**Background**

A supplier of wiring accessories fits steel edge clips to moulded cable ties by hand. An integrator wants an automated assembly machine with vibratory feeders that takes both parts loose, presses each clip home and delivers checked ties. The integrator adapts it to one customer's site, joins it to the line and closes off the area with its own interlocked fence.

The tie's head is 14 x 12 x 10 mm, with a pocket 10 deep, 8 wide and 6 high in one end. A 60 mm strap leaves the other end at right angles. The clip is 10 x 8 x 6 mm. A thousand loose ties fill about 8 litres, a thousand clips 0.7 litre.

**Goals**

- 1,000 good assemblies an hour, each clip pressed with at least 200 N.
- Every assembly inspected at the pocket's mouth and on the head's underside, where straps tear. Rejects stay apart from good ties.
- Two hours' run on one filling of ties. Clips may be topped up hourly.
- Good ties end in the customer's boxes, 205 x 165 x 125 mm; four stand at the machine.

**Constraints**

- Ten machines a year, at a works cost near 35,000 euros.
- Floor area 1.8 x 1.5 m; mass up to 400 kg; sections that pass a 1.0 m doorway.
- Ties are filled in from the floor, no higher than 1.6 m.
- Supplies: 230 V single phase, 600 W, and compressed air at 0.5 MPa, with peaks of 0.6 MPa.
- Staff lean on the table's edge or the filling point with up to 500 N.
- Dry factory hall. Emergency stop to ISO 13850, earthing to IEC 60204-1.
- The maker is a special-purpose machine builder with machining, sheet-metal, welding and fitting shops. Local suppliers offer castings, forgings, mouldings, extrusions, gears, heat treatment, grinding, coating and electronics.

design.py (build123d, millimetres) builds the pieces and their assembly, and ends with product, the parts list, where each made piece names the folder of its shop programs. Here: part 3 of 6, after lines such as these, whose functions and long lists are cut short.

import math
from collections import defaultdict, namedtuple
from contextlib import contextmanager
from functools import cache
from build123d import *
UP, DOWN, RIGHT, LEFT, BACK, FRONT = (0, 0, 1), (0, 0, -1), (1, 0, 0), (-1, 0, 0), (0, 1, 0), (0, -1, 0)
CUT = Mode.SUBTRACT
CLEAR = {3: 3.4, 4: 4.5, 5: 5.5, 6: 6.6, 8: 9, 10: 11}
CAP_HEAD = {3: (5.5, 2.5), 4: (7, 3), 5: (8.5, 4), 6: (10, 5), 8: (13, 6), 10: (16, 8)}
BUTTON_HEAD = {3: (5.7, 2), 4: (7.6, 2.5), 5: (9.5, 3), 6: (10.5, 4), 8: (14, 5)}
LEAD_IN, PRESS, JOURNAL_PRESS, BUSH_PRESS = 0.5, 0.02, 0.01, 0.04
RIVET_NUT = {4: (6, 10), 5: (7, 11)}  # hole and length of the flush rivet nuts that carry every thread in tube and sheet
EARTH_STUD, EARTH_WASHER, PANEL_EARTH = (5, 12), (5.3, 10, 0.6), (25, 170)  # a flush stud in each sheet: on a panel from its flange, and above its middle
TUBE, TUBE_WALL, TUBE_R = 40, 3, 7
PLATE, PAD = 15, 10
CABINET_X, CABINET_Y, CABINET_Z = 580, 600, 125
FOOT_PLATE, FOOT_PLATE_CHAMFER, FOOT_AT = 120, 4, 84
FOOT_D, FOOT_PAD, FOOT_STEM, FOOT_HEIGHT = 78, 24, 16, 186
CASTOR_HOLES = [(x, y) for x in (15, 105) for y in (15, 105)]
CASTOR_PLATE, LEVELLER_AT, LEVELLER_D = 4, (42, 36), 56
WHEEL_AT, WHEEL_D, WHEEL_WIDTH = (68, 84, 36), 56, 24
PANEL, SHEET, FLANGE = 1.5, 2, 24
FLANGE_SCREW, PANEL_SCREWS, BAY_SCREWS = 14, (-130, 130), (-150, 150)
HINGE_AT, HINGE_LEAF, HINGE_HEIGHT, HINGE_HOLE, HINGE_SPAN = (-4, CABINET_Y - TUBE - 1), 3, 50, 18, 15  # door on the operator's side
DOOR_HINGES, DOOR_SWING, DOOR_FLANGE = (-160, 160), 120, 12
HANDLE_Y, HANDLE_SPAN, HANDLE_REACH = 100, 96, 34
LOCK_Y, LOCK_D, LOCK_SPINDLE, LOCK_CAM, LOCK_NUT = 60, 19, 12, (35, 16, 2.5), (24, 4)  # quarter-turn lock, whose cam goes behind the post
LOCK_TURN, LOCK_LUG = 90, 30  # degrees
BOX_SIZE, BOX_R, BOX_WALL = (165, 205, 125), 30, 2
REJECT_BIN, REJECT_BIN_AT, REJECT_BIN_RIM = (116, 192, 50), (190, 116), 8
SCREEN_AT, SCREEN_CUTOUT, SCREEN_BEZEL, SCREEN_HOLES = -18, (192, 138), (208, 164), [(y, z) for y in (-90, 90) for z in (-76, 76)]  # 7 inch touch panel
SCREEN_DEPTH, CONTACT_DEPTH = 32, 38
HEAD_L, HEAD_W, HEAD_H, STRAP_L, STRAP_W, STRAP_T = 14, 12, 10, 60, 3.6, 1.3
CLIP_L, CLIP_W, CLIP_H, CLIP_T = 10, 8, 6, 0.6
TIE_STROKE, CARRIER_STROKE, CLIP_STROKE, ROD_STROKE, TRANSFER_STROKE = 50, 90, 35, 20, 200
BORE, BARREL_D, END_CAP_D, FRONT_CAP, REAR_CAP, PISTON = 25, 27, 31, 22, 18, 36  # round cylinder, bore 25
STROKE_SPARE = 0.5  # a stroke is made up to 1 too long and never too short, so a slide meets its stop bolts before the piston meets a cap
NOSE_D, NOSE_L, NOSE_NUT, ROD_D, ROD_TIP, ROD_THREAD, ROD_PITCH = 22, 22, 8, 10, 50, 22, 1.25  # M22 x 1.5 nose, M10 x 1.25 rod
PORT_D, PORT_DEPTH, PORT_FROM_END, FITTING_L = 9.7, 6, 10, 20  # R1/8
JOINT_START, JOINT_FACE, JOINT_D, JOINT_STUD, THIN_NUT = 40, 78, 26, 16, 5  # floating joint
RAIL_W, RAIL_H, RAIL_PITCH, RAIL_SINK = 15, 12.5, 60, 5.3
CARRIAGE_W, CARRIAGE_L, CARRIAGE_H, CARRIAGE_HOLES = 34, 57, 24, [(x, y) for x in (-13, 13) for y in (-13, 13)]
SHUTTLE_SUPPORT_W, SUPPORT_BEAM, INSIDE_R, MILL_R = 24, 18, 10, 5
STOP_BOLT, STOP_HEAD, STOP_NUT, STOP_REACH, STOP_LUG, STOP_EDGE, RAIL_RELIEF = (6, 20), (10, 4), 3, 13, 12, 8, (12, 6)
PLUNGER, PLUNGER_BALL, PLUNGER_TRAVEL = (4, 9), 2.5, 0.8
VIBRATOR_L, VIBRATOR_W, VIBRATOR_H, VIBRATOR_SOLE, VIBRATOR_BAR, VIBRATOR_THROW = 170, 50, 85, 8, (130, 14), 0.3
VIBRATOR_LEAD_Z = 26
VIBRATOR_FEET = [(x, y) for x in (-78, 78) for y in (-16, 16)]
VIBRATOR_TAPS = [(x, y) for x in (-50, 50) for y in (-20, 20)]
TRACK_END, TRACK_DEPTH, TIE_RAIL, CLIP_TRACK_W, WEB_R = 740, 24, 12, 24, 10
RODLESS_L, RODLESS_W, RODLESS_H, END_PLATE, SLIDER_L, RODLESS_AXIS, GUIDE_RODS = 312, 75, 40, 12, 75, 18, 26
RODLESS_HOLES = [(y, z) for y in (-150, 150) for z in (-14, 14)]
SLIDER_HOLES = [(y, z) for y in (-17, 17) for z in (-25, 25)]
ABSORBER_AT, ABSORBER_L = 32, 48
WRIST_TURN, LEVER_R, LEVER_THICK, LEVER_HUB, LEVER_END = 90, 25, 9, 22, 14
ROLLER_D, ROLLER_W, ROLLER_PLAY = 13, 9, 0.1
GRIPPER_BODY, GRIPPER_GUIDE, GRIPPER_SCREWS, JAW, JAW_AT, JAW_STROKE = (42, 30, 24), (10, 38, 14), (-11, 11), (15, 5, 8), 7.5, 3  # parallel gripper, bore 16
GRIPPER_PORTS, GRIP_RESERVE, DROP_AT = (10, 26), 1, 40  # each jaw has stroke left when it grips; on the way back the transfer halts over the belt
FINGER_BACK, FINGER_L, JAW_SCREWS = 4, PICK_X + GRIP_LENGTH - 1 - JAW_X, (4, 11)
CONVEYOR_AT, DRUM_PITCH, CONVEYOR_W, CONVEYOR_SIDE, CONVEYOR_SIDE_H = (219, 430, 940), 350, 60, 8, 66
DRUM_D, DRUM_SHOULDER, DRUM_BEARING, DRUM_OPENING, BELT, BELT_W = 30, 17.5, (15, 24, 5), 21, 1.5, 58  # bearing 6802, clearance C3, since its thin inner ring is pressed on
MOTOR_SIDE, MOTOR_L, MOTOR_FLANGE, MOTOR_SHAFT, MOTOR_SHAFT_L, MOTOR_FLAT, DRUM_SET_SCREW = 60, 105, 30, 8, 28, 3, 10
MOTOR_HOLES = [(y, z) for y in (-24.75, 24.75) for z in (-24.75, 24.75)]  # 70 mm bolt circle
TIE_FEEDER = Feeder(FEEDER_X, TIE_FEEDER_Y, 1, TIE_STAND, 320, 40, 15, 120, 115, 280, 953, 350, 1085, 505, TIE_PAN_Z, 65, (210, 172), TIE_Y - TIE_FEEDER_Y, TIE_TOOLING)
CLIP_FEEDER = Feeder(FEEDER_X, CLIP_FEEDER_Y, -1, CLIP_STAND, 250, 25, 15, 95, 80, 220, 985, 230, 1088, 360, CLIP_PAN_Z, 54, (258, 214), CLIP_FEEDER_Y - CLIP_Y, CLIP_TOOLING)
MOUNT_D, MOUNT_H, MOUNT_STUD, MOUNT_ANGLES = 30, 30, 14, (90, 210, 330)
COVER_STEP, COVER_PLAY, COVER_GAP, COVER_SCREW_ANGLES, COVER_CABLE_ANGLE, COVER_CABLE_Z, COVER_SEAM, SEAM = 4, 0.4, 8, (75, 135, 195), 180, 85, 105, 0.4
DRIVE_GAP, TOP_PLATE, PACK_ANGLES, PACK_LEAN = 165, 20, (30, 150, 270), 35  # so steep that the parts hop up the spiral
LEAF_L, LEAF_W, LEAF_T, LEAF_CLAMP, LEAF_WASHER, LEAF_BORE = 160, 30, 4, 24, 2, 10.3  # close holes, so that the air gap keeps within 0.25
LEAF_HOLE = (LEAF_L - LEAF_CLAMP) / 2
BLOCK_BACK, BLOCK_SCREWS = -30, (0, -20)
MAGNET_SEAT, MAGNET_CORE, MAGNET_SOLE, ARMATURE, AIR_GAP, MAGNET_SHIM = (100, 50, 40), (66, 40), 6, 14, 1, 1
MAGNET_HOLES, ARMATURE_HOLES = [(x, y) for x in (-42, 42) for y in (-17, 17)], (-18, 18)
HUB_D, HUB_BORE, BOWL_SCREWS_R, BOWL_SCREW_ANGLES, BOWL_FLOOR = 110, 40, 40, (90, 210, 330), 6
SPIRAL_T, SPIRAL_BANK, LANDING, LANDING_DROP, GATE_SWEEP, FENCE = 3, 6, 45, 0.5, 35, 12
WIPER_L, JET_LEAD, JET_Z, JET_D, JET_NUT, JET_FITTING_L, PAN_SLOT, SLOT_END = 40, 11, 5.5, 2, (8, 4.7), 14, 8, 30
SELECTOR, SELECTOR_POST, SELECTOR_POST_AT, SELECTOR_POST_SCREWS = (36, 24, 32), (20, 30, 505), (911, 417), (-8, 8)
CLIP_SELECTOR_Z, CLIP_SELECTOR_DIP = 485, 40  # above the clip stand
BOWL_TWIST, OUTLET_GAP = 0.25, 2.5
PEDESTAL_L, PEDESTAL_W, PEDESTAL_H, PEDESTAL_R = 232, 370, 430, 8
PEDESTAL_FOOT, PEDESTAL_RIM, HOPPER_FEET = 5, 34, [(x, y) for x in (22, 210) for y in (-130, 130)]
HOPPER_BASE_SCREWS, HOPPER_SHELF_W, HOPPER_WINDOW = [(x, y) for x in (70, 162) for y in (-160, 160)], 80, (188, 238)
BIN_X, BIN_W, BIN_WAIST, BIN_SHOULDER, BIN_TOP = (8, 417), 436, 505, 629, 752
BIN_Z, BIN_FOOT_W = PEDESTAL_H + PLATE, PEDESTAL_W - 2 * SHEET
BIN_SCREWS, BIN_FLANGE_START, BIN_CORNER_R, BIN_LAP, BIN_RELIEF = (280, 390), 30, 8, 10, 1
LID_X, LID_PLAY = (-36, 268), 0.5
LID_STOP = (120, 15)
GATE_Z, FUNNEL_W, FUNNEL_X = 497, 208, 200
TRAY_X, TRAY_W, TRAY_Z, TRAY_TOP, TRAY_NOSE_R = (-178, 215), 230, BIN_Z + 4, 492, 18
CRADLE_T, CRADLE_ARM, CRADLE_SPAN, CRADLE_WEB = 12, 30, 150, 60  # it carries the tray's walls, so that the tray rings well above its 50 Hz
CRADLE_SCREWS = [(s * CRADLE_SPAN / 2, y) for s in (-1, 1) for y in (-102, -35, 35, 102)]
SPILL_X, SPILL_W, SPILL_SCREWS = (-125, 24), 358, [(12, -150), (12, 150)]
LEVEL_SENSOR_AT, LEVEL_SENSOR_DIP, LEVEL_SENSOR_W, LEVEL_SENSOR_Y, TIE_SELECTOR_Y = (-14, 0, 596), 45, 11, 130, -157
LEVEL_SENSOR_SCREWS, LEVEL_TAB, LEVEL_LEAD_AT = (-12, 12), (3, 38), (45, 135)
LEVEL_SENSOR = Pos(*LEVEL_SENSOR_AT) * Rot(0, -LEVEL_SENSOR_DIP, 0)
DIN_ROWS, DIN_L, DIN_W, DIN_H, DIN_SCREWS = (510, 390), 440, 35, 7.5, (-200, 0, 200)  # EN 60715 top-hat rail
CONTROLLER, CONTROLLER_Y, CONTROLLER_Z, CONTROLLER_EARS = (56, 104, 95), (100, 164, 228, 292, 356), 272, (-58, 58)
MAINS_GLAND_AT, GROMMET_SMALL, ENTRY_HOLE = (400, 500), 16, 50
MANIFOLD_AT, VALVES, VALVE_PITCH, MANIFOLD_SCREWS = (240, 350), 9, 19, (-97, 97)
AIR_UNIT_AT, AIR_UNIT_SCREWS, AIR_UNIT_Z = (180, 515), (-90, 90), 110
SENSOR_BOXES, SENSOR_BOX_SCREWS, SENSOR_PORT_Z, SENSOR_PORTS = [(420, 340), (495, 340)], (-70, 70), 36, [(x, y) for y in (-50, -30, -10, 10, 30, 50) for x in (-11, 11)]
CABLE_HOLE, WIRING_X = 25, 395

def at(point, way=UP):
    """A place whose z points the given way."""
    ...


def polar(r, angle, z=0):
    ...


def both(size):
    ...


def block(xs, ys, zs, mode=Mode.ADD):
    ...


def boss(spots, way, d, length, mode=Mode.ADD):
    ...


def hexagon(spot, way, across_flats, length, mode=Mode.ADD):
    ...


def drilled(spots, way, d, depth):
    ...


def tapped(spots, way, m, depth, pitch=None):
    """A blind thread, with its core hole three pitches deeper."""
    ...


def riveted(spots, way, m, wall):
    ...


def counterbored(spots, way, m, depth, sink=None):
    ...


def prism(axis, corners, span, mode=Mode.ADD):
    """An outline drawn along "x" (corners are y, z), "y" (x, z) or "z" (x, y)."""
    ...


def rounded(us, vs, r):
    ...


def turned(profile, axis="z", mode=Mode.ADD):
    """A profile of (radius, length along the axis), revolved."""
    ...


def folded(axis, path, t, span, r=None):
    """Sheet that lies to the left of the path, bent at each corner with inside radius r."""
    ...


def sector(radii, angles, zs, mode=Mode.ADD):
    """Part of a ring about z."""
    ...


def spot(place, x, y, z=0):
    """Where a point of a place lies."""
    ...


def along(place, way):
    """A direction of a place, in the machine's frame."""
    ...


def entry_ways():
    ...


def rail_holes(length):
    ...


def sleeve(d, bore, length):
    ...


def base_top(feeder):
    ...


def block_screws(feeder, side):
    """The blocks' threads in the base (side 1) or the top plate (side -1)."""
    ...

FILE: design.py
def top_plate(feeder):
    with BuildPart() as p:
        boss([(0, 0, 0)], UP, feeder.top_d, TOP_PLATE)
        drilled(block_screws(feeder, -1) + [polar(BOWL_SCREWS_R, a) for a in BOWL_SCREW_ANGLES], UP, 8, TOP_PLATE)
        counterbored([(x, 0, TOP_PLATE) for x in ARMATURE_HOLES], DOWN, 6, TOP_PLATE)
    return p.part


@cache
def make_tie_top_plate():
    return top_plate(TIE_FEEDER)


@cache
def make_clip_top_plate():
    return top_plate(CLIP_FEEDER)


def hub_height():
    return TIE_FEEDER.floor_z - base_top(TIE_FEEDER) - DRIVE_GAP - TOP_PLATE


@cache
def make_bowl_hub():
    with BuildPart() as p:
        sleeve(HUB_D, HUB_BORE, hub_height())
        drilled([polar(BOWL_SCREWS_R, a) for a in BOWL_SCREW_ANGLES], UP, CLEAR[8], hub_height())
    return p.part


PACK = Pos(0, 0, DRIVE_GAP / 2) * Rot(PACK_LEAN - 90, 0, 0)  # z is square to the leaves, and y runs down them
BLOCK_TOP = spot(PACK, 0, LEAF_L / 2 - LEAF_CLAMP, -1.5 * LEAF_T)[1:]


@cache
def make_spring_block():
    y, height = BLOCK_TOP
    with BuildPart() as p:
        prism("x", [(BLOCK_BACK, 0), (y + height * math.tan(math.radians(PACK_LEAN)), 0), BLOCK_TOP, (BLOCK_BACK, height)], both(LEAF_W))
        counterbored([(0, s, height) for s in BLOCK_SCREWS], DOWN, 8, height)
        tapped([spot(PACK, 0, LEAF_HOLE, -1.5 * LEAF_T)], (0, *polar(-1, PACK_LEAN)[:2]), 10, 19)
    return p.part


@cache
def make_spring_leaf():
    with BuildPart() as p:
        prism("z", rounded(both(LEAF_W), both(LEAF_L), 3), (0, LEAF_T))
        drilled([(0, s * LEAF_HOLE, 0) for s in (-1, 1)], UP, LEAF_BORE, LEAF_T)
    return p.part


@cache
def make_leaf_spacer():
    with BuildPart() as p:
        prism("z", rounded(both(LEAF_W), both(LEAF_CLAMP), 3), (0, LEAF_T))
        drilled([(0, 0, 0)], UP, CLEAR[10], LEAF_T)
    return p.part


@cache
def make_magnet_seat():
    with BuildPart() as p:
        block(both(MAGNET_SEAT[0]), both(MAGNET_SEAT[1]), (0, MAGNET_SEAT[2]))
        drilled([(x, y, 0) for x, y in MAGNET_HOLES], UP, CLEAR[6], MAGNET_SEAT[2])
    return p.part


@cache
def make_magnet_shim():
    """It is picked in steps of 0.1 to set the air gap, once the leaves are clamped"""
    with BuildPart() as p:
        block(both(MAGNET_SEAT[0]), both(MAGNET_SEAT[1]), (0, MAGNET_SHIM))
        drilled([(x, y, 0) for x, y in MAGNET_HOLES], UP, CLEAR[6], MAGNET_SHIM)
    return p.part


# ---------------------------------------------------------------- bowls: drawn anticlockwise from the floor's underside; the clip bowl's pieces are mirrored


def handed(feeder):
    if feeder.hand < 0:
        mirror(about=Plane.XZ, mode=Mode.REPLACE)


def pan_height(feeder):
    return feeder.pan_z - feeder.floor_z


def inner_r(feeder):
    return feeder.bowl_d / 2 - SHEET


def spiral_start(feeder):
    return feeder.tooling.gate - LANDING - feeder.tooling.sweep

def spiral_path(feeder):
    """Radius, pitch and starting height of the track's centre line. It leans toward the wall, starts flush in the floor and ends just above the ledge."""
    width, bank = feeder.tooling.spiral, math.radians(SPIRAL_BANK)
    reach, lean, half = (width * math.cos(bank) + SPIRAL_T * math.sin(bank)) / 2, width / 2 * math.sin(bank), SPIRAL_T / 2 * math.cos(bank)
    first, last = BOWL_FLOOR - lean - half, pan_height(feeder) + LANDING_DROP + lean - half
    return round(inner_r(feeder) - reach, 2), round((last - first) * 360 / feeder.tooling.sweep, 2), round(first, 2)


def jet_place(feeder, hand=1):
    """On the wall's outer face, looking outward."""
    angle = hand * (feeder.tooling.gate - JET_LEAD)
    return at(polar(feeder.bowl_d / 2, angle, pan_height(feeder) + JET_Z), polar(1, angle))


def bowl_floor(feeder):
    """The spiral's first stretch is let into a notch, and welded all round."""
    r, start, (_, pitch, z) = inner_r(feeder), spiral_start(feeder), spiral_path(feeder)
    with BuildPart() as p:
        boss([(0, 0, 0)], UP, 2 * r, BOWL_FLOOR)
        sector((r - feeder.tooling.spiral - 0.5, r + 1), (start - 0.3, start + 1 + 720 * (BOWL_FLOOR - z) / pitch), (0, BOWL_FLOOR), CUT)
        handed(feeder)
        drilled([polar(BOWL_SCREWS_R, a) for a in BOWL_SCREW_ANGLES], UP, CLEAR[8], BOWL_FLOOR)
    return p.part


def bowl_wall(feeder):
    r, rim, gate, jet = feeder.bowl_d / 2, feeder.rim_z - feeder.floor_z, feeder.tooling.gate, jet_place(feeder)
    seam = math.degrees(SEAM / r) / 2
    with BuildPart() as p:
        sector((r - SHEET, r), (seam - 180, 180 - seam), (0, rim))
        sector((r - 2 * SHEET, r + SHEET), (gate - 0.1, gate + GATE_SWEEP + 0.2), (pan_height(feeder) - SHEET, rim), CUT)
        drilled([spot(jet, 0, 0, 1)], along(jet, DOWN), JET_D, 2 * SHEET)
        handed(feeder)
    return p.part


def bowl_spiral(feeder):
    r, pitch, z = spiral_path(feeder)
    with BuildPart() as p:
        with BuildLine() as line:
            Helix(pitch, pitch * feeder.tooling.sweep / 360, r, center=(0, 0, z))
        with BuildSketch(Plane(origin=line.line @ 0, x_dir=RIGHT, z_dir=line.line % 0)):
            Rectangle(feeder.tooling.spiral, SPIRAL_T, rotation=SPIRAL_BANK)
        sweep(is_frenet=True)
        handed(feeder)
    return p.part


def wiper(feeder):
    """A wedge on the wall."""
    r, tooling, (angle, gap) = inner_r(feeder), feeder.tooling, feeder.tooling.wiper
    end, z = angle + math.degrees(WIPER_L / r), pan_height(feeder) + gap - spiral_path(feeder)[1] * max(0, tooling.gate - LANDING - angle) / 360
    with BuildPart() as p:
        boss([(0, 0, z)], UP, 2 * r, SPIRAL_T)
        wedge = [polar(r, angle), polar(r - 0.75 * tooling.spiral, end), polar(2 * r, end), polar(2 * r, angle)]
        prism("z", [q[:2] for q in wedge], (z, z + SPIRAL_T), Mode.INTERSECT)
        handed(feeder)
    return p.part


def outlet_x(feeder):
    return TRACK_END + OUTLET_GAP - feeder.x


def bowl_pan(feeder):
    """The deck round the wall, with the ledge and the gate's sill inside it and a tongue to the track."""
    wall, outer, z1, tooling = feeder.bowl_d / 2, feeder.pan_d / 2, pan_height(feeder), feeder.tooling
    zs, tip, root = (z1 - SHEET, z1), polar(outer, feeder.pan_start[0])[:2], polar(wall, feeder.pan_start[1])[:2]
    beyond = (3 * tip[0] - 2 * root[0], 3 * tip[1] - 2 * root[1])
    with BuildPart() as p:
        boss([(0, 0, zs[0])], UP, feeder.pan_d, SHEET)
        prism("z", [(0, 0), root, beyond, (-2 * outer, beyond[1]), (-2 * outer, 2 * outer), (0, 2 * outer)], zs, CUT)
        block((outlet_x(feeder), 0), (0, outer), zs)
        drilled([(0, 0, zs[0])], UP, feeder.bowl_d, SHEET)
        sector((inner_r(feeder) - tooling.mouth - 2 * SHEET, wall + 1), (tooling.gate, tooling.gate + GATE_SWEEP), zs)
        sector((inner_r(feeder) - tooling.ledge, inner_r(feeder)), (tooling.gate - LANDING + 0.2, tooling.gate + 1), zs)
        if feeder is TIE_FEEDER:  # the straps fall through, and the ties hang with their pockets behind
            prism("z", rounded((outlet_x(feeder) - PAN_SLOT, SLOT_END), [feeder.lane + y for y in both(PAN_SLOT)], 2), zs, CUT)
        handed(feeder)
    return p.part


def pan_skirt(feeder):
    r, z1 = feeder.pan_d / 2, pan_height(feeder) - SHEET
    with BuildPart() as p:
        sector((r - SHEET, r), (feeder.pan_start[0] + 0.5, 450), (z1 - feeder.skirt, z1))
        handed(feeder)
    return p.part


def lane_guide(feeder, side):
    """The fence (side 1) or the plough (side -1): it leaves the gate along the wall's tangent, and sweeps round to the line of the track."""
    tooling, z = feeder.tooling, pan_height(feeder)
    r, edge, gate = inner_r(feeder) - tooling.mouth * (side < 0), feeder.lane + side * tooling.width / 2, math.radians(tooling.gate)
    path = [polar(r, tooling.gate)[:2], ((r - edge * math.sin(gate)) / math.cos(gate), edge), (outlet_x(feeder), edge)]
    with BuildPart() as p:
        folded("z", path[::-side], SHEET, (z, z + FENCE), tooling.curve - SHEET * (side < 0))
        handed(feeder)
    return p.part


@cache
def make_lane_fence():
    return lane_guide(TIE_FEEDER, 1)


@cache
def make_clip_lane_fence():
    return lane_guide(CLIP_FEEDER, 1)


@cache
def make_tie_wiper():
    return wiper(TIE_FEEDER)


@cache
def make_clip_wiper():
    return wiper(CLIP_FEEDER)


CLIP_SELECTOR = Pos(SELECTOR_POST[0] / 2, 0, CLIP_SELECTOR_Z) * Rot(0, 0, -90) * Rot(0, -CLIP_SELECTOR_DIP, 0)  # on its post


@cache
def make_selector_post():
    thick, width, height = SELECTOR_POST
    with BuildPart() as p:
        block(both(thick), both(width), (0, height))
        tapped([(0, y, 0) for y in SELECTOR_POST_SCREWS], UP, 6, 17)
        tapped([spot(CLIP_SELECTOR, 0, 0, z) for z in LEVEL_SENSOR_SCREWS], LEFT, 3, 8)
    return p.part


@cache
def make_tie_bowl_floor():
    return bowl_floor(TIE_FEEDER)


@cache
def make_tie_bowl_wall():
    return bowl_wall(TIE_FEEDER)


@cache
def make_tie_bowl_spiral():
    return bowl_spiral(TIE_FEEDER)


@cache
def make_tie_bowl_pan():
    return bowl_pan(TIE_FEEDER)


@cache
def make_tie_pan_skirt():
    return pan_skirt(TIE_FEEDER)


@cache
def make_tie_plough():
    return lane_guide(TIE_FEEDER, -1)


@cache
def make_clip_bowl_floor():
    return bowl_floor(CLIP_FEEDER)


@cache
def make_clip_bowl_wall():
    return bowl_wall(CLIP_FEEDER)


@cache
def make_clip_bowl_spiral():
    return bowl_spiral(CLIP_FEEDER)


@cache
def make_clip_bowl_pan():
    return bowl_pan(CLIP_FEEDER)


@cache
def make_clip_pan_skirt():
    return pan_skirt(CLIP_FEEDER)


@cache
def make_clip_plough():
    return lane_guide(CLIP_FEEDER, -1)


# ---------------------------------------------------------------- hopper


@cache
def make_pedestal_half():
    """The half toward -y, about the pedestal's middle; its side rises to cradle the bin."""
    x, y, bend = PEDESTAL_L / 2, PEDESTAL_W / 2, PEDESTAL_R + SHEET + 2
    with BuildPart() as p:
        folded("z", [(-x, 0), (-x, -y), (x, -y), (x, 0)], SHEET, (0, BIN_WAIST - 3), PEDESTAL_R)
        for s in (-1, 1):
            block((s * (x - bend), s * x), (-y, 0), (PEDESTAL_H, BIN_WAIST), CUT)
    return p.part


@cache
def make_pedestal_foot():
    xs, ys = (SHEET, PEDESTAL_L - SHEET), both(BIN_FOOT_W)
    with BuildPart() as p:
        prism("z", rounded(xs, ys, PEDESTAL_R + 2), (0, PEDESTAL_FOOT))
        prism("z", rounded((xs[0] + PEDESTAL_RIM, xs[1] - PEDESTAL_RIM), both(BIN_FOOT_W - 2 * PEDESTAL_RIM), 10), (0, PEDESTAL_FOOT), CUT)
        drilled([(x, y, 0) for x, y in HOPPER_FEET], UP, CLEAR[6], PEDESTAL_FOOT)
    return p.part


@cache
def make_pedestal_ledge():
    """The one toward +y, about the pedestal's middle; its top is z = 0."""
    with BuildPart() as p:
        prism("z", rounded(both(PEDESTAL_L - 2 * (PEDESTAL_R + SHEET)), (BIN_FOOT_W / 2 - PEDESTAL_RIM, BIN_FOOT_W / 2), 3), (-PEDESTAL_FOOT, 0))
        drilled([(x - PEDESTAL_L / 2, y, 0) for x, y in HOPPER_BASE_SCREWS if y > 0], DOWN, 5, PEDESTAL_FOOT)
    return p.part


@cache
def make_vibrator_shelf():
    with BuildPart() as p:
        block(both(PEDESTAL_L - 2 * SHEET), both(HOPPER_SHELF_W), (-PEDESTAL_FOOT, 0))
        drilled([(x, y, 0) for x, y in VIBRATOR_FEET], DOWN, 5, PEDESTAL_FOOT)
    return p.part


@cache
def make_hopper_base():
    """Its top is z = 0."""
    with BuildPart() as p:
        prism("z", rounded((0, BIN_X[1]), both(BIN_FOOT_W), 3), (-PLATE, 0))
        prism("z", rounded([PEDESTAL_L / 2 + x for x in both(HOPPER_WINDOW[0])], both(HOPPER_WINDOW[1]), 6), (-PLATE, 0), CUT)
        drilled([(x, y, 0) for x, y in SPILL_SCREWS], DOWN, 5, PLATE)
        drilled([(x, y, 0) for x in BIN_SCREWS for y in both(BIN_FOOT_W - 2 * FLANGE_SCREW)], DOWN, CLEAR[4], PLATE)
        drilled([(LEVEL_LEAD_AT[0], s * LEVEL_LEAD_AT[1], 0) for s in (-1, 1)], DOWN, 10.5, PLATE)
        counterbored([(x, y, 0) for x, y in HOPPER_BASE_SCREWS], DOWN, 5, PLATE)
    return p.part


def bin_side(side):
    with BuildPart() as p:
        path = [(BIN_FOOT_W / 2 - FLANGE, BIN_Z), (BIN_FOOT_W / 2, BIN_Z), (BIN_FOOT_W / 2, BIN_WAIST), (BIN_W / 2, BIN_SHOULDER), (BIN_W / 2, BIN_TOP)]
        folded("x", path, SHEET, (BIN_X[0] + SHEET, BIN_X[1] - BIN_CORNER_R))
        block((0, BIN_FLANGE_START), (0, BIN_W), (BIN_Z, BIN_Z + 3 * SHEET), CUT)
        riveted([(x, BIN_FOOT_W / 2 - FLANGE_SCREW, BIN_Z) for x in BIN_SCREWS], UP, 4, SHEET)
        if side < 0:
            mirror(about=Plane.XZ, mode=Mode.REPLACE)
    return p.part


@cache
def make_back_bin_side():
    return bin_side(1)


@cache
def make_front_bin_side():
    return bin_side(-1)


BIN_FLARE = math.degrees(math.atan2((BIN_W - BIN_FOOT_W) / 2, BIN_SHOULDER - BIN_WAIST))


def bin_edge(bottom, inset):
    """The corners of an end wall's edge toward +y, that far inside the side's outer face."""
    rise, narrow, wide = inset * math.tan(math.radians(BIN_FLARE / 2)), BIN_FOOT_W / 2 - inset, BIN_W / 2 - inset
    return [(narrow, bottom), (narrow, BIN_WAIST + rise), (wide, BIN_SHOULDER + rise), (wide, BIN_TOP)]


def bin_wall(bottom, inset=0):
    half = bin_edge(bottom, inset)
    prism("x", half + [(-y, z) for y, z in half[::-1]], (0, SHEET))


def bin_flange(span):
    """It leaves the end wall at y = 0."""
    with BuildPart() as p:
        folded("z", [(SHEET, -2 * BIN_RELIEF), (SHEET, BIN_CORNER_R), (SHEET - BIN_CORNER_R - BIN_LAP, BIN_CORNER_R)], SHEET, span, BIN_CORNER_R - SHEET)
    return p.part


@cache
def make_bin_end_wall():
    """Its round corners are flanges, one inside each flat of a side; the notches between them are welded shut."""
    with BuildPart() as p:
        bin_wall(BIN_Z, SHEET + BIN_CORNER_R + BIN_RELIEF)
        edge = bin_edge(BIN_Z, SHEET + BIN_CORNER_R)
        for low, high, lean, notches in zip(edge, edge[1:], (0, BIN_FLARE, 0), ((5, 3.5), (3.5, 1.5), (1.5, 0))):
            flange = Pos(0, *low) * Rot(-lean, 0, 0) * bin_flange((notches[0], math.dist(low, high) - notches[1]))
            add(flange)
            mirror(flange, about=Plane.XZ)
    return p.part


@cache
def make_bin_gate_wall():
    with BuildPart() as p:
        bin_wall(GATE_Z)
    return p.part


@cache
def make_level_sensor_tab():
    (t, size), (x, _, z) = LEVEL_TAB, LEVEL_SENSOR_AT
    (front, _), (low, high) = [x + v for v in both(size)], [z + v for v in both(size)]
    with BuildPart() as p:
        prism("y", [(BIN_X[0], low), (BIN_X[0], high), (front, high, 8), (front, low, 8)], (-t, 0))
        drilled([spot(LEVEL_SENSOR, 0, 0, s) for s in LEVEL_SENSOR_SCREWS], FRONT, 3, t)
    return p.part


FUNNEL_RISE, FUNNEL_RUN = BIN_SHOULDER + 10 - GATE_Z, (BIN_W - FUNNEL_W) / 2 - SHEET
BAFFLE_SLOPE = math.degrees(math.atan2(FUNNEL_RISE, FUNNEL_RUN))
RAMP_RUN = BIN_X[1] - SHEET - FUNNEL_X
RAMP_SLOPE = math.degrees(math.atan2(FUNNEL_RISE, RAMP_RUN))


@cache
def make_bin_baffle():
    """It lies on z = 0; y runs up the slope."""
    length, slope, corner = BIN_X[1] - BIN_X[0] - 2 * SHEET, math.hypot(FUNNEL_RISE, FUNNEL_RUN), BIN_CORNER_R + BIN_LAP
    with BuildPart() as p:
        block(both(length), (0, slope), (0, SHEET))
        block((length / 2 - corner, length / 2), (slope - corner, slope), (0, SHEET), CUT)  # for the end wall's flange
    return p.part


@cache
def make_bin_ramp():
    """It lies on z = 0 with its edges on the baffles; x runs up the slope."""
    length, less = math.hypot(FUNNEL_RISE, RAMP_RUN), SHEET / math.sin(math.radians(BAFFLE_SLOPE))
    half = [(0, FUNNEL_W / 2 - less), (length, FUNNEL_W / 2 + FUNNEL_RUN - less)]
    with BuildPart() as p:
        prism("z", half + [(x, -y) for x, y in half[::-1]], (0, SHEET))
        block((0, length), both(BIN_W - 2 * (SHEET + BIN_CORNER_R + 1)), (0, SHEET), Mode.INTERSECT)
    return p.part


@cache
def make_bin_top():
    (x0, x1), (y0, y1) = (LID_X[1], BIN_X[1]), both(BIN_W)
    with BuildPart() as p:
        prism("z", [(x0, y0), (x1, y0, BIN_CORNER_R), (x1, y1, BIN_CORNER_R), (x0, y1)], (0, SHEET))
    return p.part


@cache
def make_hopper_lid():
    """It lies on the bin's edge, at z = 0, and lifts off."""
    half, low = BIN_W / 2 + LID_PLAY + 2 * SHEET, BIN_SHOULDER - BIN_TOP
    with BuildPart() as p:
        folded("x", [(half, low), (half, SHEET), (-half, SHEET), (-half, low)], SHEET, (LID_X[0] + 2 * SHEET + 1, LID_X[1] - LID_PLAY))
        folded("y", [(0, SHEET), (LID_X[0], SHEET), (LID_X[0], low)], SHEET, both(2 * half - 4 * SHEET - 2))
    return p.part


@cache
def make_lid_stop():
    """It hangs from the lid behind the gate wall, so that the lid can't be pushed off."""
    with BuildPart() as p:
        block((0, SHEET), both(LID_STOP[0]), (-LID_STOP[1], 0))
    return p.part


@cache
def make_tray_cradle():
    """It lies on the vibrator's bar, with an arm across the tray at each end."""
    outer, inner, half = (CRADLE_SPAN + CRADLE_ARM) / 2, (CRADLE_SPAN - CRADLE_ARM) / 2, TRAY_W / 2 - 2 * SHEET
    arm = [(inner, -CRADLE_WEB / 2, INSIDE_R), (inner, -half), (outer, -half), (outer, half), (inner, half), (inner, CRADLE_WEB / 2, INSIDE_R)]
    with BuildPart() as p:
        prism("z", arm + [(-x, -y, *r) for x, y, *r in arm], (0, CRADLE_T))
        drilled([(x, y, 0) for x, y in CRADLE_SCREWS], UP, 4, CRADLE_T)
        with Locations(*[(x, y, CRADLE_T) for x, y in VIBRATOR_TAPS]):
            CounterSinkHole(CLEAR[4] / 2, 4.5, counter_sink_angle=90)
    return p.part


def chute(xs, width, z):
    """A channel whose walls end in a round nose."""
    folded("x", [(-width / 2, TRAY_TOP), (-width / 2, z), (width / 2, z), (width / 2, TRAY_TOP)], SHEET, xs)
    prism("y", [(xs[0], z), (xs[1], z), (xs[1], TRAY_TOP), (xs[0], TRAY_TOP, TRAY_NOSE_R)], both(width), Mode.INTERSECT)


@cache
def make_hopper_tray():
    with BuildPart() as p:
        chute((TRAY_X[0], TRAY_X[1] - 2 * SHEET - 1), TRAY_W, TRAY_Z)
        folded("y", [(0, TRAY_Z), (TRAY_X[1], TRAY_Z), (TRAY_X[1], TRAY_TOP)], SHEET, both(TRAY_W - 4 * SHEET - 2))
        drilled([(PEDESTAL_L / 2 + x, y, TRAY_Z) for x, y in CRADLE_SCREWS], UP, CLEAR[4], SHEET)
    return p.part


@cache
def make_spill_guard():
    with BuildPart() as p:
        chute(SPILL_X, SPILL_W, BIN_Z)
        drilled([(x, y, BIN_Z) for x, y in SPILL_SCREWS], UP, CLEAR[5], SHEET)
    return p.part


# ---------------------------------------------------------------- bought: fasteners


def shank(m, length):
    return [(0, -length), (m / 2 - 0.1 * min(m, 6), -length), (m / 2, 0.1 * min(m, 6) - length)]


@cache
def make_cap_screw(m, length):
    d, key = CAP_HEAD[m]
    with BuildPart() as p:
        turned([*shank(m, length), (m / 2, 0), (d / 2, 0), (d / 2, 0.9 * m), (d / 2 - 0.09 * m, m), (0, m)])
        hexagon((0, 0, m), DOWN, key, 0.55 * m, CUT)
    return p.part


@cache
def make_button_screw(m, length):
    d, key = BUTTON_HEAD[m]
    with BuildPart() as p:
        turned([*shank(m, length), (m / 2, 0), (d / 2, 0), (d / 2, 0.1 * m), (0.45 * d, 0.24 * m), (0.22 * d + 0.4, 0.55 * m), (0, 0.55 * m)])
        hexagon((0, 0, 0.55 * m), DOWN, key, 0.33 * m, CUT)
    return p.part


@cache
def make_sunk_screw(m, length):
    with BuildPart() as p:
        turned([*shank(m, length), (m / 2, -0.62 * m), (1.12 * m, 0), (0, 0)])
        hexagon((0, 0, 0), DOWN, BUTTON_HEAD[m][1], 0.45 * m, CUT)
    return p.part


@cache
def make_set_screw(m, length):
    with BuildPart() as p:
        turned([*shank(m, length), (m / 2, 0), (0, 0)])
        hexagon((0, 0, 0), DOWN, m / 2, m / 2, CUT)
    return p.part


@cache
def make_nut(m, across_flats, height):
    with BuildPart() as p:
        hexagon((0, 0, 0), UP, across_flats, height)
        r, c = across_flats / 2, 0.062 * across_flats
        turned([(m / 2, 0), (r, 0), (1.16 * r, c), (1.16 * r, height - c), (r, height), (m / 2, height)], mode=Mode.INTERSECT)
    return p.part


@cache
def make_ring(bore, d, width):
    with BuildPart() as p:
        turned([(bore / 2, 0), (d / 2, 0), (d / 2, width), (bore / 2, width)])
    return p.part


def make_rivet_nut(m):
    """Its face is z = 0."""
    return make_ring(m, *RIVET_NUT[m])


@cache
def make_dowel(d, length):
    r, c = d / 2, d / 10
    with BuildPart() as p:
        turned([(0, 0), (r - c, 0), (r, c), (r, length - c), (r - c, length), (0, length)])
    return p.part


@cache
def make_stop_bolt():
    with BuildPart() as p:
        add(make_nut(STOP_BOLT[0], *STOP_HEAD))
        turned([*shank(*STOP_BOLT), (STOP_BOLT[0] / 2, STOP_HEAD[1]), (0, STOP_HEAD[1])])
    return p.part


@cache
def make_earth_stud():
    """Its head lies flush with the sheet's far face, at z = 0."""
    r, length = EARTH_STUD[0] / 2, EARTH_STUD[1]
    with BuildPart() as p:
        turned([(0, 0), (r, 0), (r, length - 0.6), (r - 0.6, length), (0, length)])
    return p.part


@cache
def make_ball_plunger():
    """Its face is z = 0, and the ball looks toward +z."""
    d, length = PLUNGER
    with BuildPart() as p:
        boss([(0, 0, 0)], DOWN, d, length)
        drilled([(0, 0, 0)], DOWN, PLUNGER_BALL + 0.04, PLUNGER_BALL + 0.5)
        hexagon((0, 0, -length), UP, d / 2, d / 2, CUT)
    return p.part


@cache
def make_plunger_ball():
    with BuildPart() as p:
        Sphere(PLUNGER_BALL / 2)
    return p.part


@cache
def make_slot_nut():
    """Its face bears on the lips at x = 0."""
    with BuildPart() as p:
        prism("z", [(0, -7.5), (2, -7.5), (5, -4.6), (5, 4.6), (2, 7.5), (0, 7.5)], both(18))
        drilled([(0, 0, 0)], RIGHT, 6, 5)
    return p.part


def grommet(hole, sheet, lip=2):
    r = hole / 2
    with BuildPart() as p:
        turned([(r - 2, -2), (r + 2, -2), (r + 2, 0), (r, 0), (r, sheet), (r + lip, sheet), (r + lip, sheet + 2), (r - 2, sheet + 2)])
    return p.part


@cache
def make_small_grommet():
    return grommet(GROMMET_SMALL, PANEL, 1)


@cache
def make_entry_plate(leads):
    """It snaps into the shelf, whose top is z = 0, and grips and seals each lead."""
    r = ENTRY_HOLE / 2
    with BuildPart() as p:
        turned([(0, -SHEET - 3), (r, -SHEET - 3), (r + 1, -SHEET), (r, -SHEET), (r, 0), (r + 4, 0), (r + 4, 5, 2), (0, 5)])
        for (x, y, _), d in zip(entry_ways(), leads):
            drilled([(x, y, 5)], DOWN, d, SHEET + 8)
    return p.part


@cache
def make_deck_grommet():
    return grommet(CABLE_HOLE, PLATE)


@cache
def make_mains_gland():
    with BuildPart() as p:
        turned([(0, -8), (8, -8), (8, 0), (7.6, 3.5), (7.6, 5.5), (10.6, 5.5), (10.6, 19), (7.6, 25), (0, 25)])
        hexagon((0, 0, 0), UP, 19, 3.5)
        drilled([(0, 0, -8)], UP, 8, 33)
    return p.part


# ---------------------------------------------------------------- bought: feet, door and boxes


@cache
def make_levelling_foot():
    r = FOOT_D / 2
    with BuildPart() as p:
        turned([(0, 0), (r, 0), (r, FOOT_PAD / 2, 3), (r / 2, FOOT_PAD), (FOOT_STEM / 2, FOOT_PAD), (FOOT_STEM / 2, FOOT_HEIGHT - 1), (FOOT_STEM / 2 - 1, FOOT_HEIGHT), (0, FOOT_HEIGHT)])
        hexagon((0, 0, FOOT_PAD), UP, 24, 12)
    return p.part


@cache
def make_castor():
    """Plate, fork and screw-down pad; the origin is on the floor under the corner."""
    top, (x, y, z), r = CABINET_Z - PLATE, WHEEL_AT, LEVELLER_D / 2
    with BuildPart() as p:
        prism("z", rounded((0, FOOT_PLATE), (0, FOOT_PLATE), 6), (top - CASTOR_PLATE, top))
        drilled([(u, v, top) for u, v in CASTOR_HOLES], DOWN, CLEAR[6], CASTOR_PLATE)
        boss([(x, y, top - 20)], UP, 52, 18)
        for s in (-1, 1):
            prism("y", [(x - 24, top - 18), (x - 11, z - 10, 8), (x + 11, z - 10, 8), (x + 24, top - 18)], (y + s * (WHEEL_WIDTH / 2 + 0.5), y + s * (WHEEL_WIDTH / 2 + 3.5)))
        boss([(x, y - WHEEL_WIDTH / 2 - 1, z)], BACK, 8, WHEEL_WIDTH + 2)
        boss([(*LEVELLER_AT, 52)], UP, 26, top - 54)
        boss([(*LEVELLER_AT, 0)], UP, 12, 54)
        with Locations((*LEVELLER_AT, 6)):
            Cone(r, 10, 9, align=(Align.CENTER, Align.CENTER, Align.MIN))
        boss([(*LEVELLER_AT, 0)], UP, LEVELLER_D, 6)
    return p.part


@cache
def make_castor_wheel():
    with BuildPart() as p:
        turned([(4.1, -WHEEL_WIDTH / 2), (WHEEL_D / 2, -WHEEL_WIDTH / 2, 4), (WHEEL_D / 2, WHEEL_WIDTH / 2, 4), (4.1, WHEEL_WIDTH / 2)], "y")
    return p.part


def hinge_leaf(side):
    r = -HINGE_AT[0]
    block((r - HINGE_LEAF, r), (0, side * (HINGE_HOLE + 7)), both(HINGE_HEIGHT))
    drilled([(0, 0, -HINGE_HEIGHT / 2)], UP, 2 * r + 0.6, HINGE_HEIGHT)
    drilled([(0, side * HINGE_HOLE, z) for z in (-HINGE_SPAN, HINGE_SPAN)], RIGHT, CLEAR[5], r)
    for z0, z1 in ((-HINGE_HEIGHT / 2, -9), (9, HINGE_HEIGHT / 2)) if side > 0 else ((-8.8, 8.8),):
        boss([(0, 0, z0)], UP, 2 * r, z1 - z0)
        block((r - HINGE_LEAF, r), (0, side * 6), (z0, z1))


@cache
def make_hinge_frame_leaf():
    with BuildPart() as p:
        hinge_leaf(1)
        boss([(0, 0, -10)], UP, 4, 20)
        with Locations(Rot(0, 0, -DOOR_SWING)):  # the lugs that stop the door
            with Locations(*[(-1, -5, s * 17) for s in (-1, 1)]):
                Box(4, 8, 16)
    return p.part


@cache
def make_hinge_door_leaf():
    with BuildPart() as p:
        hinge_leaf(-1)
        drilled([(0, 0, -9)], UP, 4.1, 18)
    return p.part


@cache
def make_door_handle():
    half = HANDLE_SPAN / 2
    with BuildPart() as p:
        prism("y", [(0, -half - 6), (0, 6 - half), (10 - HANDLE_REACH, 6 - half, 6), (10 - HANDLE_REACH, half - 6, 6), (0, half - 6), (0, half + 6),
                    (-HANDLE_REACH, half + 6, 16), (-HANDLE_REACH, -half - 6, 16)], both(12))
        drilled([(0, 0, z) for z in both(HANDLE_SPAN)], LEFT, 5, 11)
    return p.part


@cache
def make_door_catch():
    with BuildPart() as p:
        block((PANEL - FLANGE_SCREW, 10), (0, 14), both(24))
        drilled([(0, 0, 0)], BACK, CLEAR[5], 14)
    return p.part


@cache
def make_door_lock():
    """z runs into the cabinet from the door's face; a notch at its end lets the cam's lug make a quarter turn."""
    r, end = LOCK_D / 2, TUBE - 0.1
    with BuildPart() as p:
        turned([(LOCK_SPINDLE / 2 + 0.05, -4), (13, -4), (14, -3), (14, 0), (r, 0), (r, end), (LOCK_SPINDLE / 2 + 0.05, end)])
        sector((1, r + 1), (-LOCK_LUG / 2, LOCK_TURN + LOCK_LUG / 2), (end - 4, end), CUT)
    return p.part


@cache
def make_lock_cam():
    """It points to +x when locked."""
    reach, width, t = LOCK_CAM
    with BuildPart() as p:
        with BuildSketch(Plane.XY.offset(TUBE)):
            with Locations(((reach - width / 2) / 2, 0)):
                SlotCenterToCenter(reach - width / 2, width)
        extrude(amount=t)
        boss([(0, 0, -4)], UP, LOCK_SPINDLE, TUBE + 4)
        sector((1, width / 2), both(LOCK_LUG), (TUBE - 4, TUBE))
        block(both(8), both(2), (-4, 4), CUT)
    return p.part


def open_box(size, r):
    prism("z", rounded(both(size[0]), both(size[1]), r), (0, size[2]))
    prism("z", rounded(both(size[0] - 2 * BOX_WALL), both(size[1] - 2 * BOX_WALL), r - BOX_WALL), (BOX_WALL, size[2]), CUT)


@cache
def make_parts_box():
    with BuildPart() as p:
        open_box(BOX_SIZE, BOX_R)
    return p.part


@cache
def make_reject_bin():
    length, width, height = REJECT_BIN
    with BuildPart() as p:
        for z in (height / 2, height - 3):
            reach = REJECT_BIN_RIM if z > height / 2 else 2
            prism("z", rounded(both(length + 2 * reach), both(width + 2 * reach), 4), (z, z + 3))
        open_box(REJECT_BIN, 4)
    return p.part


def tie_head():
    block(both(HEAD_L), both(HEAD_W), (0, HEAD_H))
    block((-HEAD_L / 2, STRAP_W - HEAD_L / 2), both(STRAP_T), (-STRAP_L, 0))


@cache
def make_tie():
    with BuildPart() as p:
        tie_head()
        block((HEAD_L / 2 - CLIP_L, HEAD_L / 2), both(CLIP_W), [HEAD_H / 2 + z for z in both(CLIP_H)], CUT)
        chamfer(faces().sort_by(Axis.X)[-1].inner_wires()[0].edges(), LEAD_IN)
    return p.part


@cache
def make_clip():
    with BuildPart() as p:
        folded("y", [(CLIP_L, CLIP_H), (0, CLIP_H), (0, 0), (CLIP_L, 0)], CLIP_T, both(CLIP_W))
    return p.part


@cache
def make_finished_tie():
    with BuildPart() as p:
        tie_head()
        block((HEAD_L / 2 - CLIP_L + CLIP_T, HEAD_L / 2), both(CLIP_W), [HEAD_H / 2 + z for z in both(CLIP_H - 2 * CLIP_T)], CUT)
    return p.part


@cache
def make_pack_of_ties():
    """Finished ties, as they fill a box"""
    length, width, height = BOX_SIZE[0] - 10, BOX_SIZE[1] - 10, BOX_SIZE[2] - 26
    with BuildPart() as p:
        prism("z", rounded(both(length), both(width), BOX_R), (0, height))
        prism("z", rounded(both(length - 4), both(width - 4), BOX_R - 2), (0, height - 2), CUT)
        with Locations((0, 0, height + HEAD_H / 2)), GridLocations(2 * STRAP_L / 3, 1.5 * HEAD_W, 4, 9):
            Box(HEAD_L, HEAD_W, HEAD_H)
        with Locations((0, 0, height + 1)), GridLocations(1, 1.5 * HEAD_W, 1, 9):
            Box(2 * STRAP_L, STRAP_W, 2)
    return p.part


# ---------------------------------------------------------------- bought: pneumatics and guides


def spare(stroke):
    """A feed rod has no stop bolts, and works from cap to cap."""
    return 0 if stroke == ROD_STROKE else STROKE_SPARE


def cylinder_length(stroke):
    return FRONT_CAP + PISTON + stroke + 2 * spare(stroke) + REAR_CAP


def cylinder_ports(stroke):
    return [(0, y, 1.5 - END_CAP_D / 2) for y in (-PORT_FROM_END, PORT_FROM_END - cylinder_length(stroke))]


def switch_places(stroke):
    return (-FRONT_CAP - 14, REAR_CAP + 14 - cylinder_length(stroke))


@cache
def make_cylinder(stroke):
    """The nose points to +y from its shoulder; ports and reed switches are underneath."""
    end, cap, barrel, hole = -cylinder_length(stroke), END_CAP_D / 2, BARREL_D / 2, ROD_D / 2 + 0.05
    with BuildPart() as p:
        turned([(hole, NOSE_L), (NOSE_D / 2, NOSE_L), (NOSE_D / 2, 0), (cap, 0), (cap, 2 - FRONT_CAP), (barrel, -FRONT_CAP), (barrel, end + REAR_CAP), (cap, end + REAR_CAP - 2),
                (cap, end + 1), (cap - 1, end), (0, end), (0, end + REAR_CAP), (BORE / 2, end + REAR_CAP), (BORE / 2, -FRONT_CAP), (hole, -FRONT_CAP)], "y")
        drilled(cylinder_ports(stroke), DOWN, 14, 2)
        drilled(cylinder_ports(stroke), UP, PORT_D, PORT_DEPTH + 1.5)
        for y in switch_places(stroke):
            block(both(7), (y - 10, y + 10), (-barrel - 7, 0.5 - barrel))
    return p.part


@cache
def make_piston(stroke):
    face = -FRONT_CAP - stroke - spare(stroke)
    with BuildPart() as p:
        turned([(0, ROD_TIP), (ROD_D / 2 - 1, ROD_TIP), (ROD_D / 2, ROD_TIP - 1), (ROD_D / 2, face), (BORE / 2 - 0.05, face), (BORE / 2 - 0.05, face - PISTON), (0, face - PISTON)], "y")
    return p.part


@cache
def make_speed_controller():
    with BuildPart() as p:
        turned([(2, -PORT_DEPTH), (PORT_D / 2, -PORT_DEPTH), (PORT_D / 2, 0), (5.5, 0), (5.5, FITTING_L), (3, FITTING_L), (3, 6), (2, 6)])
        hexagon((0, 0, 0), UP, 12, 5)
        drilled([(0, 0, 0)], UP, 4, 5)
        boss([(4, 0, 11)], RIGHT, 7, 7)
    return p.part


@cache
def make_jet_fitting():
    with BuildPart() as p:
        boss([(0, 0, 0)], DOWN, 5, 4)
        hexagon((0, 0, 0), UP, JET_NUT[0], 4)
        boss([(0, 0, 0)], UP, JET_NUT[0] - 0.5, JET_FITTING_L)
        drilled([(0, 0, -4)], UP, JET_D, JET_FITTING_L)
        drilled([(0, 0, JET_FITTING_L)], DOWN, 4, 8)
    return p.part


@cache
def make_floating_joint():
    """In its pusher's frame, with z = 0 on the rod's axis."""
    with BuildPart() as p:
        hexagon((0, JOINT_START, 0), BACK, 17, 16)
        turned([(0, JOINT_START + 16), (JOINT_D / 2 - 2, JOINT_START + 16), (JOINT_D / 2, JOINT_START + 18), (JOINT_D / 2, JOINT_FACE - 8), (8.5, JOINT_FACE - 6), (8.5, JOINT_FACE),
                (ROD_D / 2, JOINT_FACE), (ROD_D / 2, JOINT_FACE + JOINT_STUD - 1), (ROD_D / 2 - 1, JOINT_FACE + JOINT_STUD), (0, JOINT_FACE + JOINT_STUD)], "y")
        drilled([(0, JOINT_START, 0)], BACK, ROD_D, ROD_TIP - JOINT_START + 2)
    return p.part


def rail_section(play):
    w, h = RAIL_W / 2 + play, RAIL_H + play
    half = [(w, 0), (w, 5.5), (w - 2, 7.5), (w - 2, 8.5), (w, 10.5), (w, h)]
    return half + [(-x, z) for x, z in half[::-1]]


@cache
def make_guide_rail(length):
    with BuildPart() as p:
        prism("y", rail_section(0), both(length))
        drilled([(0, y, RAIL_H) for y in rail_holes(length)], DOWN, CLEAR[4], RAIL_H)
        drilled([(0, y, RAIL_H) for y in rail_holes(length)], DOWN, 7.5, RAIL_SINK)
    return p.part


@cache
def make_carriage():
    with BuildPart() as p:
        block(both(CARRIAGE_W), both(40), (4.5, CARRIAGE_H))
        block(both(CARRIAGE_W - 1), both(CARRIAGE_L), (4.5, CARRIAGE_H - 1))
        prism("y", rail_section(0.04), both(CARRIAGE_L), CUT)
        drilled([(x, y, CARRIAGE_H) for x, y in CARRIAGE_HOLES], DOWN, 4, 6)
    return p.part


RODLESS_RODS = [(0, 17.4), (-GUIDE_RODS, 10), (GUIDE_RODS, 12)]


@cache
def make_rodless_cylinder():
    """It lies on x = 0."""
    inner = RODLESS_L / 2 - END_PLATE
    with BuildPart() as p:
        for s in (-1, 1):
            block((0, RODLESS_H - 1), (s * inner, s * RODLESS_L / 2), both(RODLESS_W))
            drilled([(ABSORBER_AT, s * inner, 0)], (0, s, 0), 10, END_PLATE)
        for z, d in RODLESS_RODS:
            boss([(RODLESS_AXIS, -inner, z)], BACK, d, 2 * inner)
        counterbored([(RODLESS_H - 1, y, z) for y, z in RODLESS_HOLES], LEFT, 5, RODLESS_H, 12)
    return p.part

@cache
def make_rodless_slider():
    with BuildPart() as p:
        block((2, RODLESS_H), both(SLIDER_L), both(RODLESS_W))
        for z, d in RODLESS_RODS:
            drilled([(RODLESS_AXIS, -SLIDER_L / 2, z)], BACK, d + 0.08, SLIDER_L)
        drilled([(RODLESS_H, y, z) for y, z in SLIDER_HOLES], LEFT, 5, 10)
    return p.part


@cache
def make_shock_absorber():
    """Drawn pressed in; its cap is at z = 0."""
    with BuildPart() as p:
        turned([(0, 0), (4, 0), (4, 5), (5, 5), (5, ABSORBER_L - 4), (4, ABSORBER_L - 4), (4, ABSORBER_L), (0, ABSORBER_L)])
    return p.part


@cache
def make_cam_follower():
    with BuildPart() as p:
        turned([(0, -ROLLER_W - 1), (ROLLER_D / 2, -ROLLER_W - 1), (ROLLER_D / 2, -1), (4.5, -1), (4.5, 0), (2.5, 0), (2.5, LEVER_THICK - 0.5), (0, LEVER_THICK - 0.5)])
        hexagon((0, 0, -ROLLER_W - 1), UP, 3, 3, CUT)
    return p.part


def jaw_slide(play):
    """The T that runs in the gripper's guide, about the guide's face."""
    half = [(play, 2.5 + play), (-3 + play, 2.5 + play), (-3 + play, 4.5 + play), (-7 - play, 4.5 + play)]
    return half + [(x, -z) for x, z in half[::-1]]


@cache
def make_gripper():
    (length, width, height), (guide, guide_w, guide_h) = GRIPPER_BODY, GRIPPER_GUIDE
    with BuildPart() as p:
        prism("x", rounded(both(width), both(height), 2), (0, length))
        block((length, length + guide), both(guide_w), both(guide_h))
        for s in (-1, 1):
            prism("y", [(length + guide + x, z) for x, z in jaw_slide(0.04)], (s * (JAW_AT - 2), s * (JAW_AT + JAW[1] + JAW_STROKE)), CUT)
        drilled([(0, y, 0) for y in GRIPPER_SCREWS], RIGHT, 4, 8)
        drilled([(x, 0, -height / 2) for x in GRIPPER_PORTS], UP, 4, 5)
    return p.part


@cache
def make_gripper_jaw():
    with BuildPart() as p:
        prism("y", jaw_slide(0), (JAW_AT - 2, JAW_AT + JAW[1]))
        block((0, 0.5), (JAW_AT, JAW_AT + JAW[1]), both(5))
        block((0.2, JAW[0]), (JAW_AT, JAW_AT + JAW[1]), both(JAW[2]))
        drilled([(x, JAW_AT, 0) for x in JAW_SCREWS], BACK, 3, JAW[1])
    return p.part


def valve_ports():
    return [[((k - VALVES // 2) * VALVE_PITCH, y, 62) for y in (-9, 9)] for k in range(VALVES)]


@cache
def make_valve_manifold():
    with BuildPart() as p:
        block(both(MANIFOLD_SCREWS[1] * 2 + 14), both(60), (0, 26))
        for (x, *_), _ in valve_ports():
            block((x - 9, x + 9), (-28, 28), (26, 54))
            block((x - 8, x + 8), (-66, -28), (28, 60))
        x = valve_ports()[1][0][0]
        block((x - 8, x + 8), (28, 66), (28, 60))  # the transfer's second coil
        boss([q for pair in valve_ports() for q in pair], DOWN, 11, 8)
        drilled([(x, 0, 0) for x in MANIFOLD_SCREWS], UP, CLEAR[4], 26)
        boss([(-60, 30, 13)], BACK, 14, 14)
        boss([(x, 30, 13) for x in (-30, 0)], BACK, 13, 26)
        block((40, 76), (30, 42), (5, 21))
    return p.part


@cache
def make_air_service_unit():
    """Lockable valve, filter-regulator, pressure switch and soft-start dump valve in a row on their bracket."""
    with BuildPart() as p:
        block(both(2 * AIR_UNIT_SCREWS[1] + 16), both(50), (0, 3))
        block(both(130), (-23, -20), (0, AIR_UNIT_Z + 20))
        for x0, x1 in ((-70, -38), (-36, 6), (8, 30), (32, 70)):
            block((x0, x1), both(40), (AIR_UNIT_Z - 20, AIR_UNIT_Z + 20))
        boss([(-80, 0, AIR_UNIT_Z)], RIGHT, 16, 160)
        boss([(-15, 0, 24)], UP, 34, AIR_UNIT_Z + 36)
        boss([(-15, 20, AIR_UNIT_Z)], BACK, 38, 16)
        boss([(-54, 0, AIR_UNIT_Z)], UP, 26, 38)
        block((10, 28), both(24), (AIR_UNIT_Z, AIR_UNIT_Z + 44))
        block((38, 64), both(26), (AIR_UNIT_Z, AIR_UNIT_Z + 44))
        drilled([(x, 0, 0) for x in AIR_UNIT_SCREWS], UP, CLEAR[4], 3)
    return p.part


# ---------------------------------------------------------------- bought: vibrators and conveyor drive


@cache
def make_linear_vibrator():
    """Base, coil housing and the two leaf packs, between which the top bar floats."""
    half, under = VIBRATOR_BAR[0] / 2 + VIBRATOR_THROW, VIBRATOR_H - VIBRATOR_BAR[1]
    with BuildPart() as p:
        block(both(VIBRATOR_L), both(VIBRATOR_W), (0, VIBRATOR_SOLE))
        prism("y", [(-half - 2, VIBRATOR_SOLE), (half - 12, VIBRATOR_SOLE), (half - 2, under - 0.3), (10 - half, under - 0.3)], both(VIBRATOR_W))
        for x in (-half - 4, half):
            block((x, x + 4), both(22), (VIBRATOR_SOLE, VIBRATOR_H - 2))
        for s in (-1, 1):
            drilled([(x, s * VIBRATOR_W / 2, z) for x, z in ((-30, 30), (0, 48), (30, 30), (30, 55))], (0, -s, 0), 14, 3)
        drilled([(x, y, 0) for x, y in VIBRATOR_FEET], UP, CLEAR[5], VIBRATOR_SOLE)
        boss([(0, VIBRATOR_W / 2, VIBRATOR_LEAD_Z)], BACK, 12, 6)
    return p.part


@cache
def make_vibrator_bar():
    with BuildPart() as p:
        block(both(VIBRATOR_BAR[0]), both(VIBRATOR_W), (VIBRATOR_H - VIBRATOR_BAR[1], VIBRATOR_H))
        drilled([(x, y, VIBRATOR_H) for x, y in VIBRATOR_TAPS], DOWN, 4, 10)
    return p.part


@cache
def make_feeder_magnet():
    """E-core with its coil; it stands on the seat."""
    height, (length, width) = DRIVE_GAP - MAGNET_SEAT[2] - MAGNET_SHIM - AIR_GAP - ARMATURE, MAGNET_CORE
    with BuildPart() as p:
        block(both(MAGNET_SEAT[0]), both(MAGNET_SEAT[1]), (0, MAGNET_SOLE))
        block(both(length), both(width), (0, height))
        for s in (-1, 1):
            block((s * 11, s * 22), both(width), (height - 8, height), CUT)
        prism("z", rounded(both(44), both(width + 22), 8), (45, height - 10))
        drilled([(x, y, 0) for x, y in MAGNET_HOLES], UP, CLEAR[6], MAGNET_SOLE)
    return p.part


@cache
def make_armature():
    with BuildPart() as p:
        block(both(MAGNET_CORE[0]), both(MAGNET_CORE[1]), (-ARMATURE, 0))
        drilled([(x, 0, 0) for x in ARMATURE_HOLES], DOWN, 6, ARMATURE)
    return p.part


@cache
def make_rubber_mount():
    with BuildPart() as p:
        boss([(0, 0, 0)], UP, MOUNT_D, MOUNT_H)
        boss([(0, 0, MOUNT_H)], UP, 8, MOUNT_STUD)
        drilled([(0, 0, 0)], UP, 8, 12)
    return p.part


@cache
def make_conveyor_motor():
    """Its face is x = 0."""
    with BuildPart() as p:
        prism("x", rounded(both(MOTOR_SIDE), both(MOTOR_SIDE), 4), (-MOTOR_FLANGE, 0))
        boss([(0, 0, 0)], LEFT, MOTOR_SIDE - 2, MOTOR_L)
        drilled([(0, y, z) for y, z in MOTOR_HOLES], LEFT, CLEAR[4], MOTOR_FLANGE)
        drilled([(0, 0, 0)], LEFT, MOTOR_SHAFT + 0.08, 16)
    return p.part


@cache
def make_conveyor_motor_shaft():
    with BuildPart() as p:
        boss([(-15.9, 0, 0)], RIGHT, MOTOR_SHAFT, MOTOR_SHAFT_L + 15.9)
        block((6, MOTOR_SHAFT_L), both(MOTOR_SHAFT), (MOTOR_FLAT, MOTOR_SHAFT), CUT)
    return p.part


@cache
def make_belt():
    with BuildPart() as p:
        with BuildSketch(Plane.YZ):
            SlotCenterToCenter(DRUM_PITCH, DRUM_D + 2 * BELT)
            SlotCenterToCenter(DRUM_PITCH, DRUM_D, mode=CUT)
        extrude(amount=BELT_W / 2, both=True)
    return p.part


# ---------------------------------------------------------------- bought: electrics and sensors


@cache
def make_din_rail():
    half = [(DIN_W / 2, DIN_H), (12.5, DIN_H), (12.5, 1), (-12.5, 1), (-12.5, DIN_H), (-DIN_W / 2, DIN_H)]
    with BuildPart() as p:
        prism("x", half + [(-DIN_W / 2, DIN_H - 1), (-13.5, DIN_H - 1), (-13.5, 0), (13.5, 0), (13.5, DIN_H - 1), (DIN_W / 2, DIN_H - 1)], both(DIN_L))
        drilled([(x, 0, 0) for x in DIN_SCREWS], UP, CLEAR[4], 1)
    return p.part


@cache
def make_din_module(width, height, depth, ways):
    """A housing with a row of terminal screws on each shoulder and two hooks behind the rail's lips."""
    shoulder = 0.75 * depth
    with BuildPart() as p:
        block(both(width), both(height), (DIN_H, shoulder))
        block(both(width), both(height - 28), (shoulder, depth))
        for s in (-1, 1):
            block(both(width), (s * DIN_W / 2, s * (DIN_W / 2 + 1.5)), (4, DIN_H))
            block(both(width), (s * (DIN_W / 2 - 0.6), s * DIN_W / 2), (4, DIN_H - 1))
            drilled([((k + 0.5) * width / ways - width / 2, s * (height / 2 - 7), shoulder) for k in range(ways)], DOWN, 4.5, 4)
    return p.part


@cache
def make_vibrator_controller():
    width, height, depth = CONTROLLER
    with BuildPart() as p:
        block(both(width), both(height), (0, depth))
        block(both(20), both(2 * CONTROLLER_EARS[1] + 12), (0, 2))
        drilled([(0, y, 0) for y in CONTROLLER_EARS], UP, CLEAR[4], 2)
        boss([(0, 12, depth)], UP, 18, 12)
        block(both(36), (28, 44), (depth - 1, depth), CUT)
    return p.part


@cache
def make_sensor_box():
    with BuildPart() as p:
        prism("z", rounded(both(40), both(2 * SENSOR_BOX_SCREWS[1] + 16), 4), (0, 16))
        boss([(x, y, 16) for x, y in SENSOR_PORTS], UP, 10, SENSOR_PORT_Z - 16)
        drilled([(0, y, 0) for y in SENSOR_BOX_SCREWS], UP, CLEAR[4], 16)
    return p.part


@cache
def make_touch_panel():
    """Its bezel lies on x = 0."""
    with BuildPart() as p:
        prism("x", rounded(both(SCREEN_BEZEL[0]), both(SCREEN_BEZEL[1]), 5), (-7, 0))
        block((0, SCREEN_DEPTH), both(SCREEN_CUTOUT[0] - 2), both(SCREEN_CUTOUT[1] - 2))
        block((-7, -6), both(154), both(86), CUT)
        drilled([(0, y, z) for y, z in SCREEN_HOLES], LEFT, 4, 5.5)
    return p.part


@cache
def make_push_button():
    with BuildPart() as p:
        turned([(0, -18), (11, -18), (11, 0), (14.5, 0), (14.5, 9), (12, 9), (12, 11), (0, 11)])
    return p.part


@cache
def make_emergency_stop():
    with BuildPart() as p:
        turned([(0, -18), (11, -18), (11, 0), (14.5, 0), (14.5, 12), (10, 12), (10, 20), (20, 20), (20, 30, 6), (0, 33)])
    return p.part
